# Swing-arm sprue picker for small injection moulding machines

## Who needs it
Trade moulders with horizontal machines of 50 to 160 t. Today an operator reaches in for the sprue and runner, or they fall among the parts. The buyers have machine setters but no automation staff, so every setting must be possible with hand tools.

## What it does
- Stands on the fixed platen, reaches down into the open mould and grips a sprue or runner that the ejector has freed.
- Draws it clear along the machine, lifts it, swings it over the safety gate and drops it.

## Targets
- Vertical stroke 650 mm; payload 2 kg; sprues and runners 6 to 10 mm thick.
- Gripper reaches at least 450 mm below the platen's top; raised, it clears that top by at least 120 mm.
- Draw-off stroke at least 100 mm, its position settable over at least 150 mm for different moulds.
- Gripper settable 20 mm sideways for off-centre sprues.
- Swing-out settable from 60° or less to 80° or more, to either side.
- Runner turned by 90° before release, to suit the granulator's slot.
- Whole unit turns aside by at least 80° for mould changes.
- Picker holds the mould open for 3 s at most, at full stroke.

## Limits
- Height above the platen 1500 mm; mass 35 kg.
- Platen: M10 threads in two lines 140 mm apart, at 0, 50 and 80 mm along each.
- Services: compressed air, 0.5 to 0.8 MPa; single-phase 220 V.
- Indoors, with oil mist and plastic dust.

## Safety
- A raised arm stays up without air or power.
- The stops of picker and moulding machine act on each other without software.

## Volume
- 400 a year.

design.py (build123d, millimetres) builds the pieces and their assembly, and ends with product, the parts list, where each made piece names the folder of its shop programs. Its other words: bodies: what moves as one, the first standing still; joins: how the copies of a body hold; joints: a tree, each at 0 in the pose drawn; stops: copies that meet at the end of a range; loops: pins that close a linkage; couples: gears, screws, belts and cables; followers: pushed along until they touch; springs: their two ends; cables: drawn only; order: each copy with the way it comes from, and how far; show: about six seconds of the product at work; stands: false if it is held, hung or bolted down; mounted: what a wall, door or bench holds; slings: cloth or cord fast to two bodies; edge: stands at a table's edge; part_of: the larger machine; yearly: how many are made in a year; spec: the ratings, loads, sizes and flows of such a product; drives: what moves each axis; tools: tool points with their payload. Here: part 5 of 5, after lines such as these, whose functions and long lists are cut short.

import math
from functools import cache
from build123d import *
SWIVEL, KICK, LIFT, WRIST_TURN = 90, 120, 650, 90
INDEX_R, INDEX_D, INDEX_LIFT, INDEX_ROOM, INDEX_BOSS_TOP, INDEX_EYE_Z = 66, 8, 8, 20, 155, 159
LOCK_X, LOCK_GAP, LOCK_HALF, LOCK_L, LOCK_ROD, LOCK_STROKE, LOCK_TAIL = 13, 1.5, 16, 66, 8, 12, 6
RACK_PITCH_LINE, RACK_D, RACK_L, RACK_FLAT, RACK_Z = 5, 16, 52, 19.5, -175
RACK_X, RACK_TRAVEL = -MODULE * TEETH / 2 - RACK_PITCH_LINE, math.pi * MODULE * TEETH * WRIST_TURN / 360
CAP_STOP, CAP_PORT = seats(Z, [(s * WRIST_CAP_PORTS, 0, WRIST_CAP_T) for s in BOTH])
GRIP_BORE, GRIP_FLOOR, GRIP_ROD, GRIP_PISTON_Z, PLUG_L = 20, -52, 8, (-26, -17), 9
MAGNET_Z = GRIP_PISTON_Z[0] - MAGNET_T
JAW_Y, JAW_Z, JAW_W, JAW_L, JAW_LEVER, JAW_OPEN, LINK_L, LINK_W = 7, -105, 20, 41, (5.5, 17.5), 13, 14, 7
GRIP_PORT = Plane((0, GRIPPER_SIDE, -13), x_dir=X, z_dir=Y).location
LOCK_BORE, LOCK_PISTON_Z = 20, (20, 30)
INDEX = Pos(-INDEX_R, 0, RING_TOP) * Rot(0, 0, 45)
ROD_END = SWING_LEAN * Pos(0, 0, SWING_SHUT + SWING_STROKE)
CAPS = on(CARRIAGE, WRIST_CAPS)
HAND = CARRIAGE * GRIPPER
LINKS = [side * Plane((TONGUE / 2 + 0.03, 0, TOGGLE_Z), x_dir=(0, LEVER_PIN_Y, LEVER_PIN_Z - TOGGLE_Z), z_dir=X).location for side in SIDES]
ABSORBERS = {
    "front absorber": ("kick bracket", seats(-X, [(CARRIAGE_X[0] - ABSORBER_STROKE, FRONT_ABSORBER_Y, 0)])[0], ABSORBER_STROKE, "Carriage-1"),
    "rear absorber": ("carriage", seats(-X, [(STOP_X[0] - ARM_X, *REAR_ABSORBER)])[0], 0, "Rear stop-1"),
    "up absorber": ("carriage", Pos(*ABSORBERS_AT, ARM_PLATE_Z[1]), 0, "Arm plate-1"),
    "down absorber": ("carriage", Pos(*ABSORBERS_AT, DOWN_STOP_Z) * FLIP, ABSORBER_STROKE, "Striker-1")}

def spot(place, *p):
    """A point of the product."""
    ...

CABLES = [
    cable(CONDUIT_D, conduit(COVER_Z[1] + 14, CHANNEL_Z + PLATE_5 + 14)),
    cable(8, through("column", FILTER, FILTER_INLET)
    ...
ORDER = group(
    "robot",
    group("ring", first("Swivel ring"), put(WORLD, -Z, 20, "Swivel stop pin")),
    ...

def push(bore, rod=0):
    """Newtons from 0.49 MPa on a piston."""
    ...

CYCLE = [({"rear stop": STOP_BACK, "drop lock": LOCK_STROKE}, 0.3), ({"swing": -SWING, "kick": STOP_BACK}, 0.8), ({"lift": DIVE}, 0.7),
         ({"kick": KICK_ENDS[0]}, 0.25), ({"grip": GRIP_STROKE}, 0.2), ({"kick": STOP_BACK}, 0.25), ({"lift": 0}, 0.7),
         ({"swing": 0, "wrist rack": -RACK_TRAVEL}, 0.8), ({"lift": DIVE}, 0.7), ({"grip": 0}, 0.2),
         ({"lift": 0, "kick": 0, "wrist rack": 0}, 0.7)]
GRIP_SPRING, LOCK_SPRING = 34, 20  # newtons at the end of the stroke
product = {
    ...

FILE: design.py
    "loops": [
        {"between": ["swing rod", "crank pin"], "at": spot(ROD_END), "axis": [1, 0, 0]},
        *({"between": [f"{side} link", f"{side} jaw"], "at": spot(link, LINK_L, 0, 0), "axis": [1, 0, 0]} for side, link in zip(("far", "near"), LINKS)),
    ],
    "couples": [{"follows": "wrist", "drive": "wrist rack", "ratio": -WRIST_TURN / RACK_TRAVEL, "between": ["Wrist pinion-1", "Rack piston-1"]}],
    "followers": [{"joint": name, "between": [f"Absorber plunger-{k}", met], "toward": -1} for k, (name, (*_, met)) in enumerate(ABSORBERS.items(), 1)],
    "springs": [
        {"copy": "Index spring-1", "from": ["index pin", spot(INDEX, 0, 0, 2)], "to": ["column", spot(INDEX, 0, 0, INDEX_ROOM)]},
        {"copy": "Gripper spring-1", "from": ["wrist", spot(HAND, 0, 0, GRIP_FLOOR)], "to": ["gripper piston", spot(HAND, 0, 0, MAGNET_Z)]},
    ],
    "slings": [["Cable chain-1", "carriage", "arm"]],  # hinged links that roll over in one plane
    # At 0.49 MPa. Set for 90 degrees, the swing cylinder's 616 N give 24 N m with the arm plumb and 49 N m with it level, where weight asks most;
    # at the slot's end they give 82 N m or more throughout. One rating stands for that curve
    "drives": [
        {"joint": "swing", "by": ["Swing cylinder-1", "Swing piston rod-1"], "rated": 49, "peak": 82, "speed": 110},
        {"joint": "kick", "by": ["Kick cylinder-1", "Kick piston rod-1"], "rated": push(20, 8), "peak": push(20), "speed": 400},
        # Its closed-centre valve holds the arm where it stops; the drop lock holds it up without air.
        {"joint": "lift", "by": ["Lift cylinder-1", "Lift piston rod-1"], "rated": push(20, 8), "peak": push(20), "speed": 900, "brake": True},
        {"joint": "drop lock", "by": ["Lock cylinder-1", "Lock pin-1"], "rated": push(LOCK_BORE, LOCK_ROD) - LOCK_SPRING,
         "peak": push(LOCK_BORE, LOCK_ROD) - LOCK_SPRING, "speed": 100},
        {"joint": "wrist rack", "by": ["Wrist body-1", "Rack piston-1"], "rated": push(RACK_D), "peak": push(RACK_D), "speed": 50},  # 0.9 N m at the wrist
        # Less the friction of seal and pins, each jaw presses with 50 N on a 10 mm sprue and with 75 N on a 6 mm runner. With teeth that bite (0.9)
        # that holds 90 N or more; 2 kg ask 87 N while the absorber stops them.
        {"joint": "grip", "by": ["Gripper body-1", "Gripper piston-1"], "rated": push(GRIP_BORE) - GRIP_SPRING, "peak": push(GRIP_BORE) - GRIP_SPRING,
         "speed": 50},
    ],
    "tools": [{"on": "Gripper body-1", "at": spot(HAND, 0, 0, JAW_Z - JAW_L + 10), "payload_kg": 2}],
    "cables": CABLES,
    "order": ORDER,
    "show": [{"move": {**move, "swing angle": 0}, "seconds": seconds} for move, seconds in CYCLE],
    "spec": {
        "grams": 31000, "volts": 220, "watts": 30,
        "flows": [{"of": "air", "bar": 8, "in": spot(cap * CAP_PORT, 0, 0, -4.5), "out": spot(cap, 0, 0, -1), "bore": 3} for cap in CAPS]
        + [{"of": "air", "bar": 8, "in": spot(HAND * GRIP_PORT, 0, 0, -4.5), "out": spot(HAND, 0, -6, GRIP_PISTON_Z[1] + 3), "bore": 3}],
    },
}
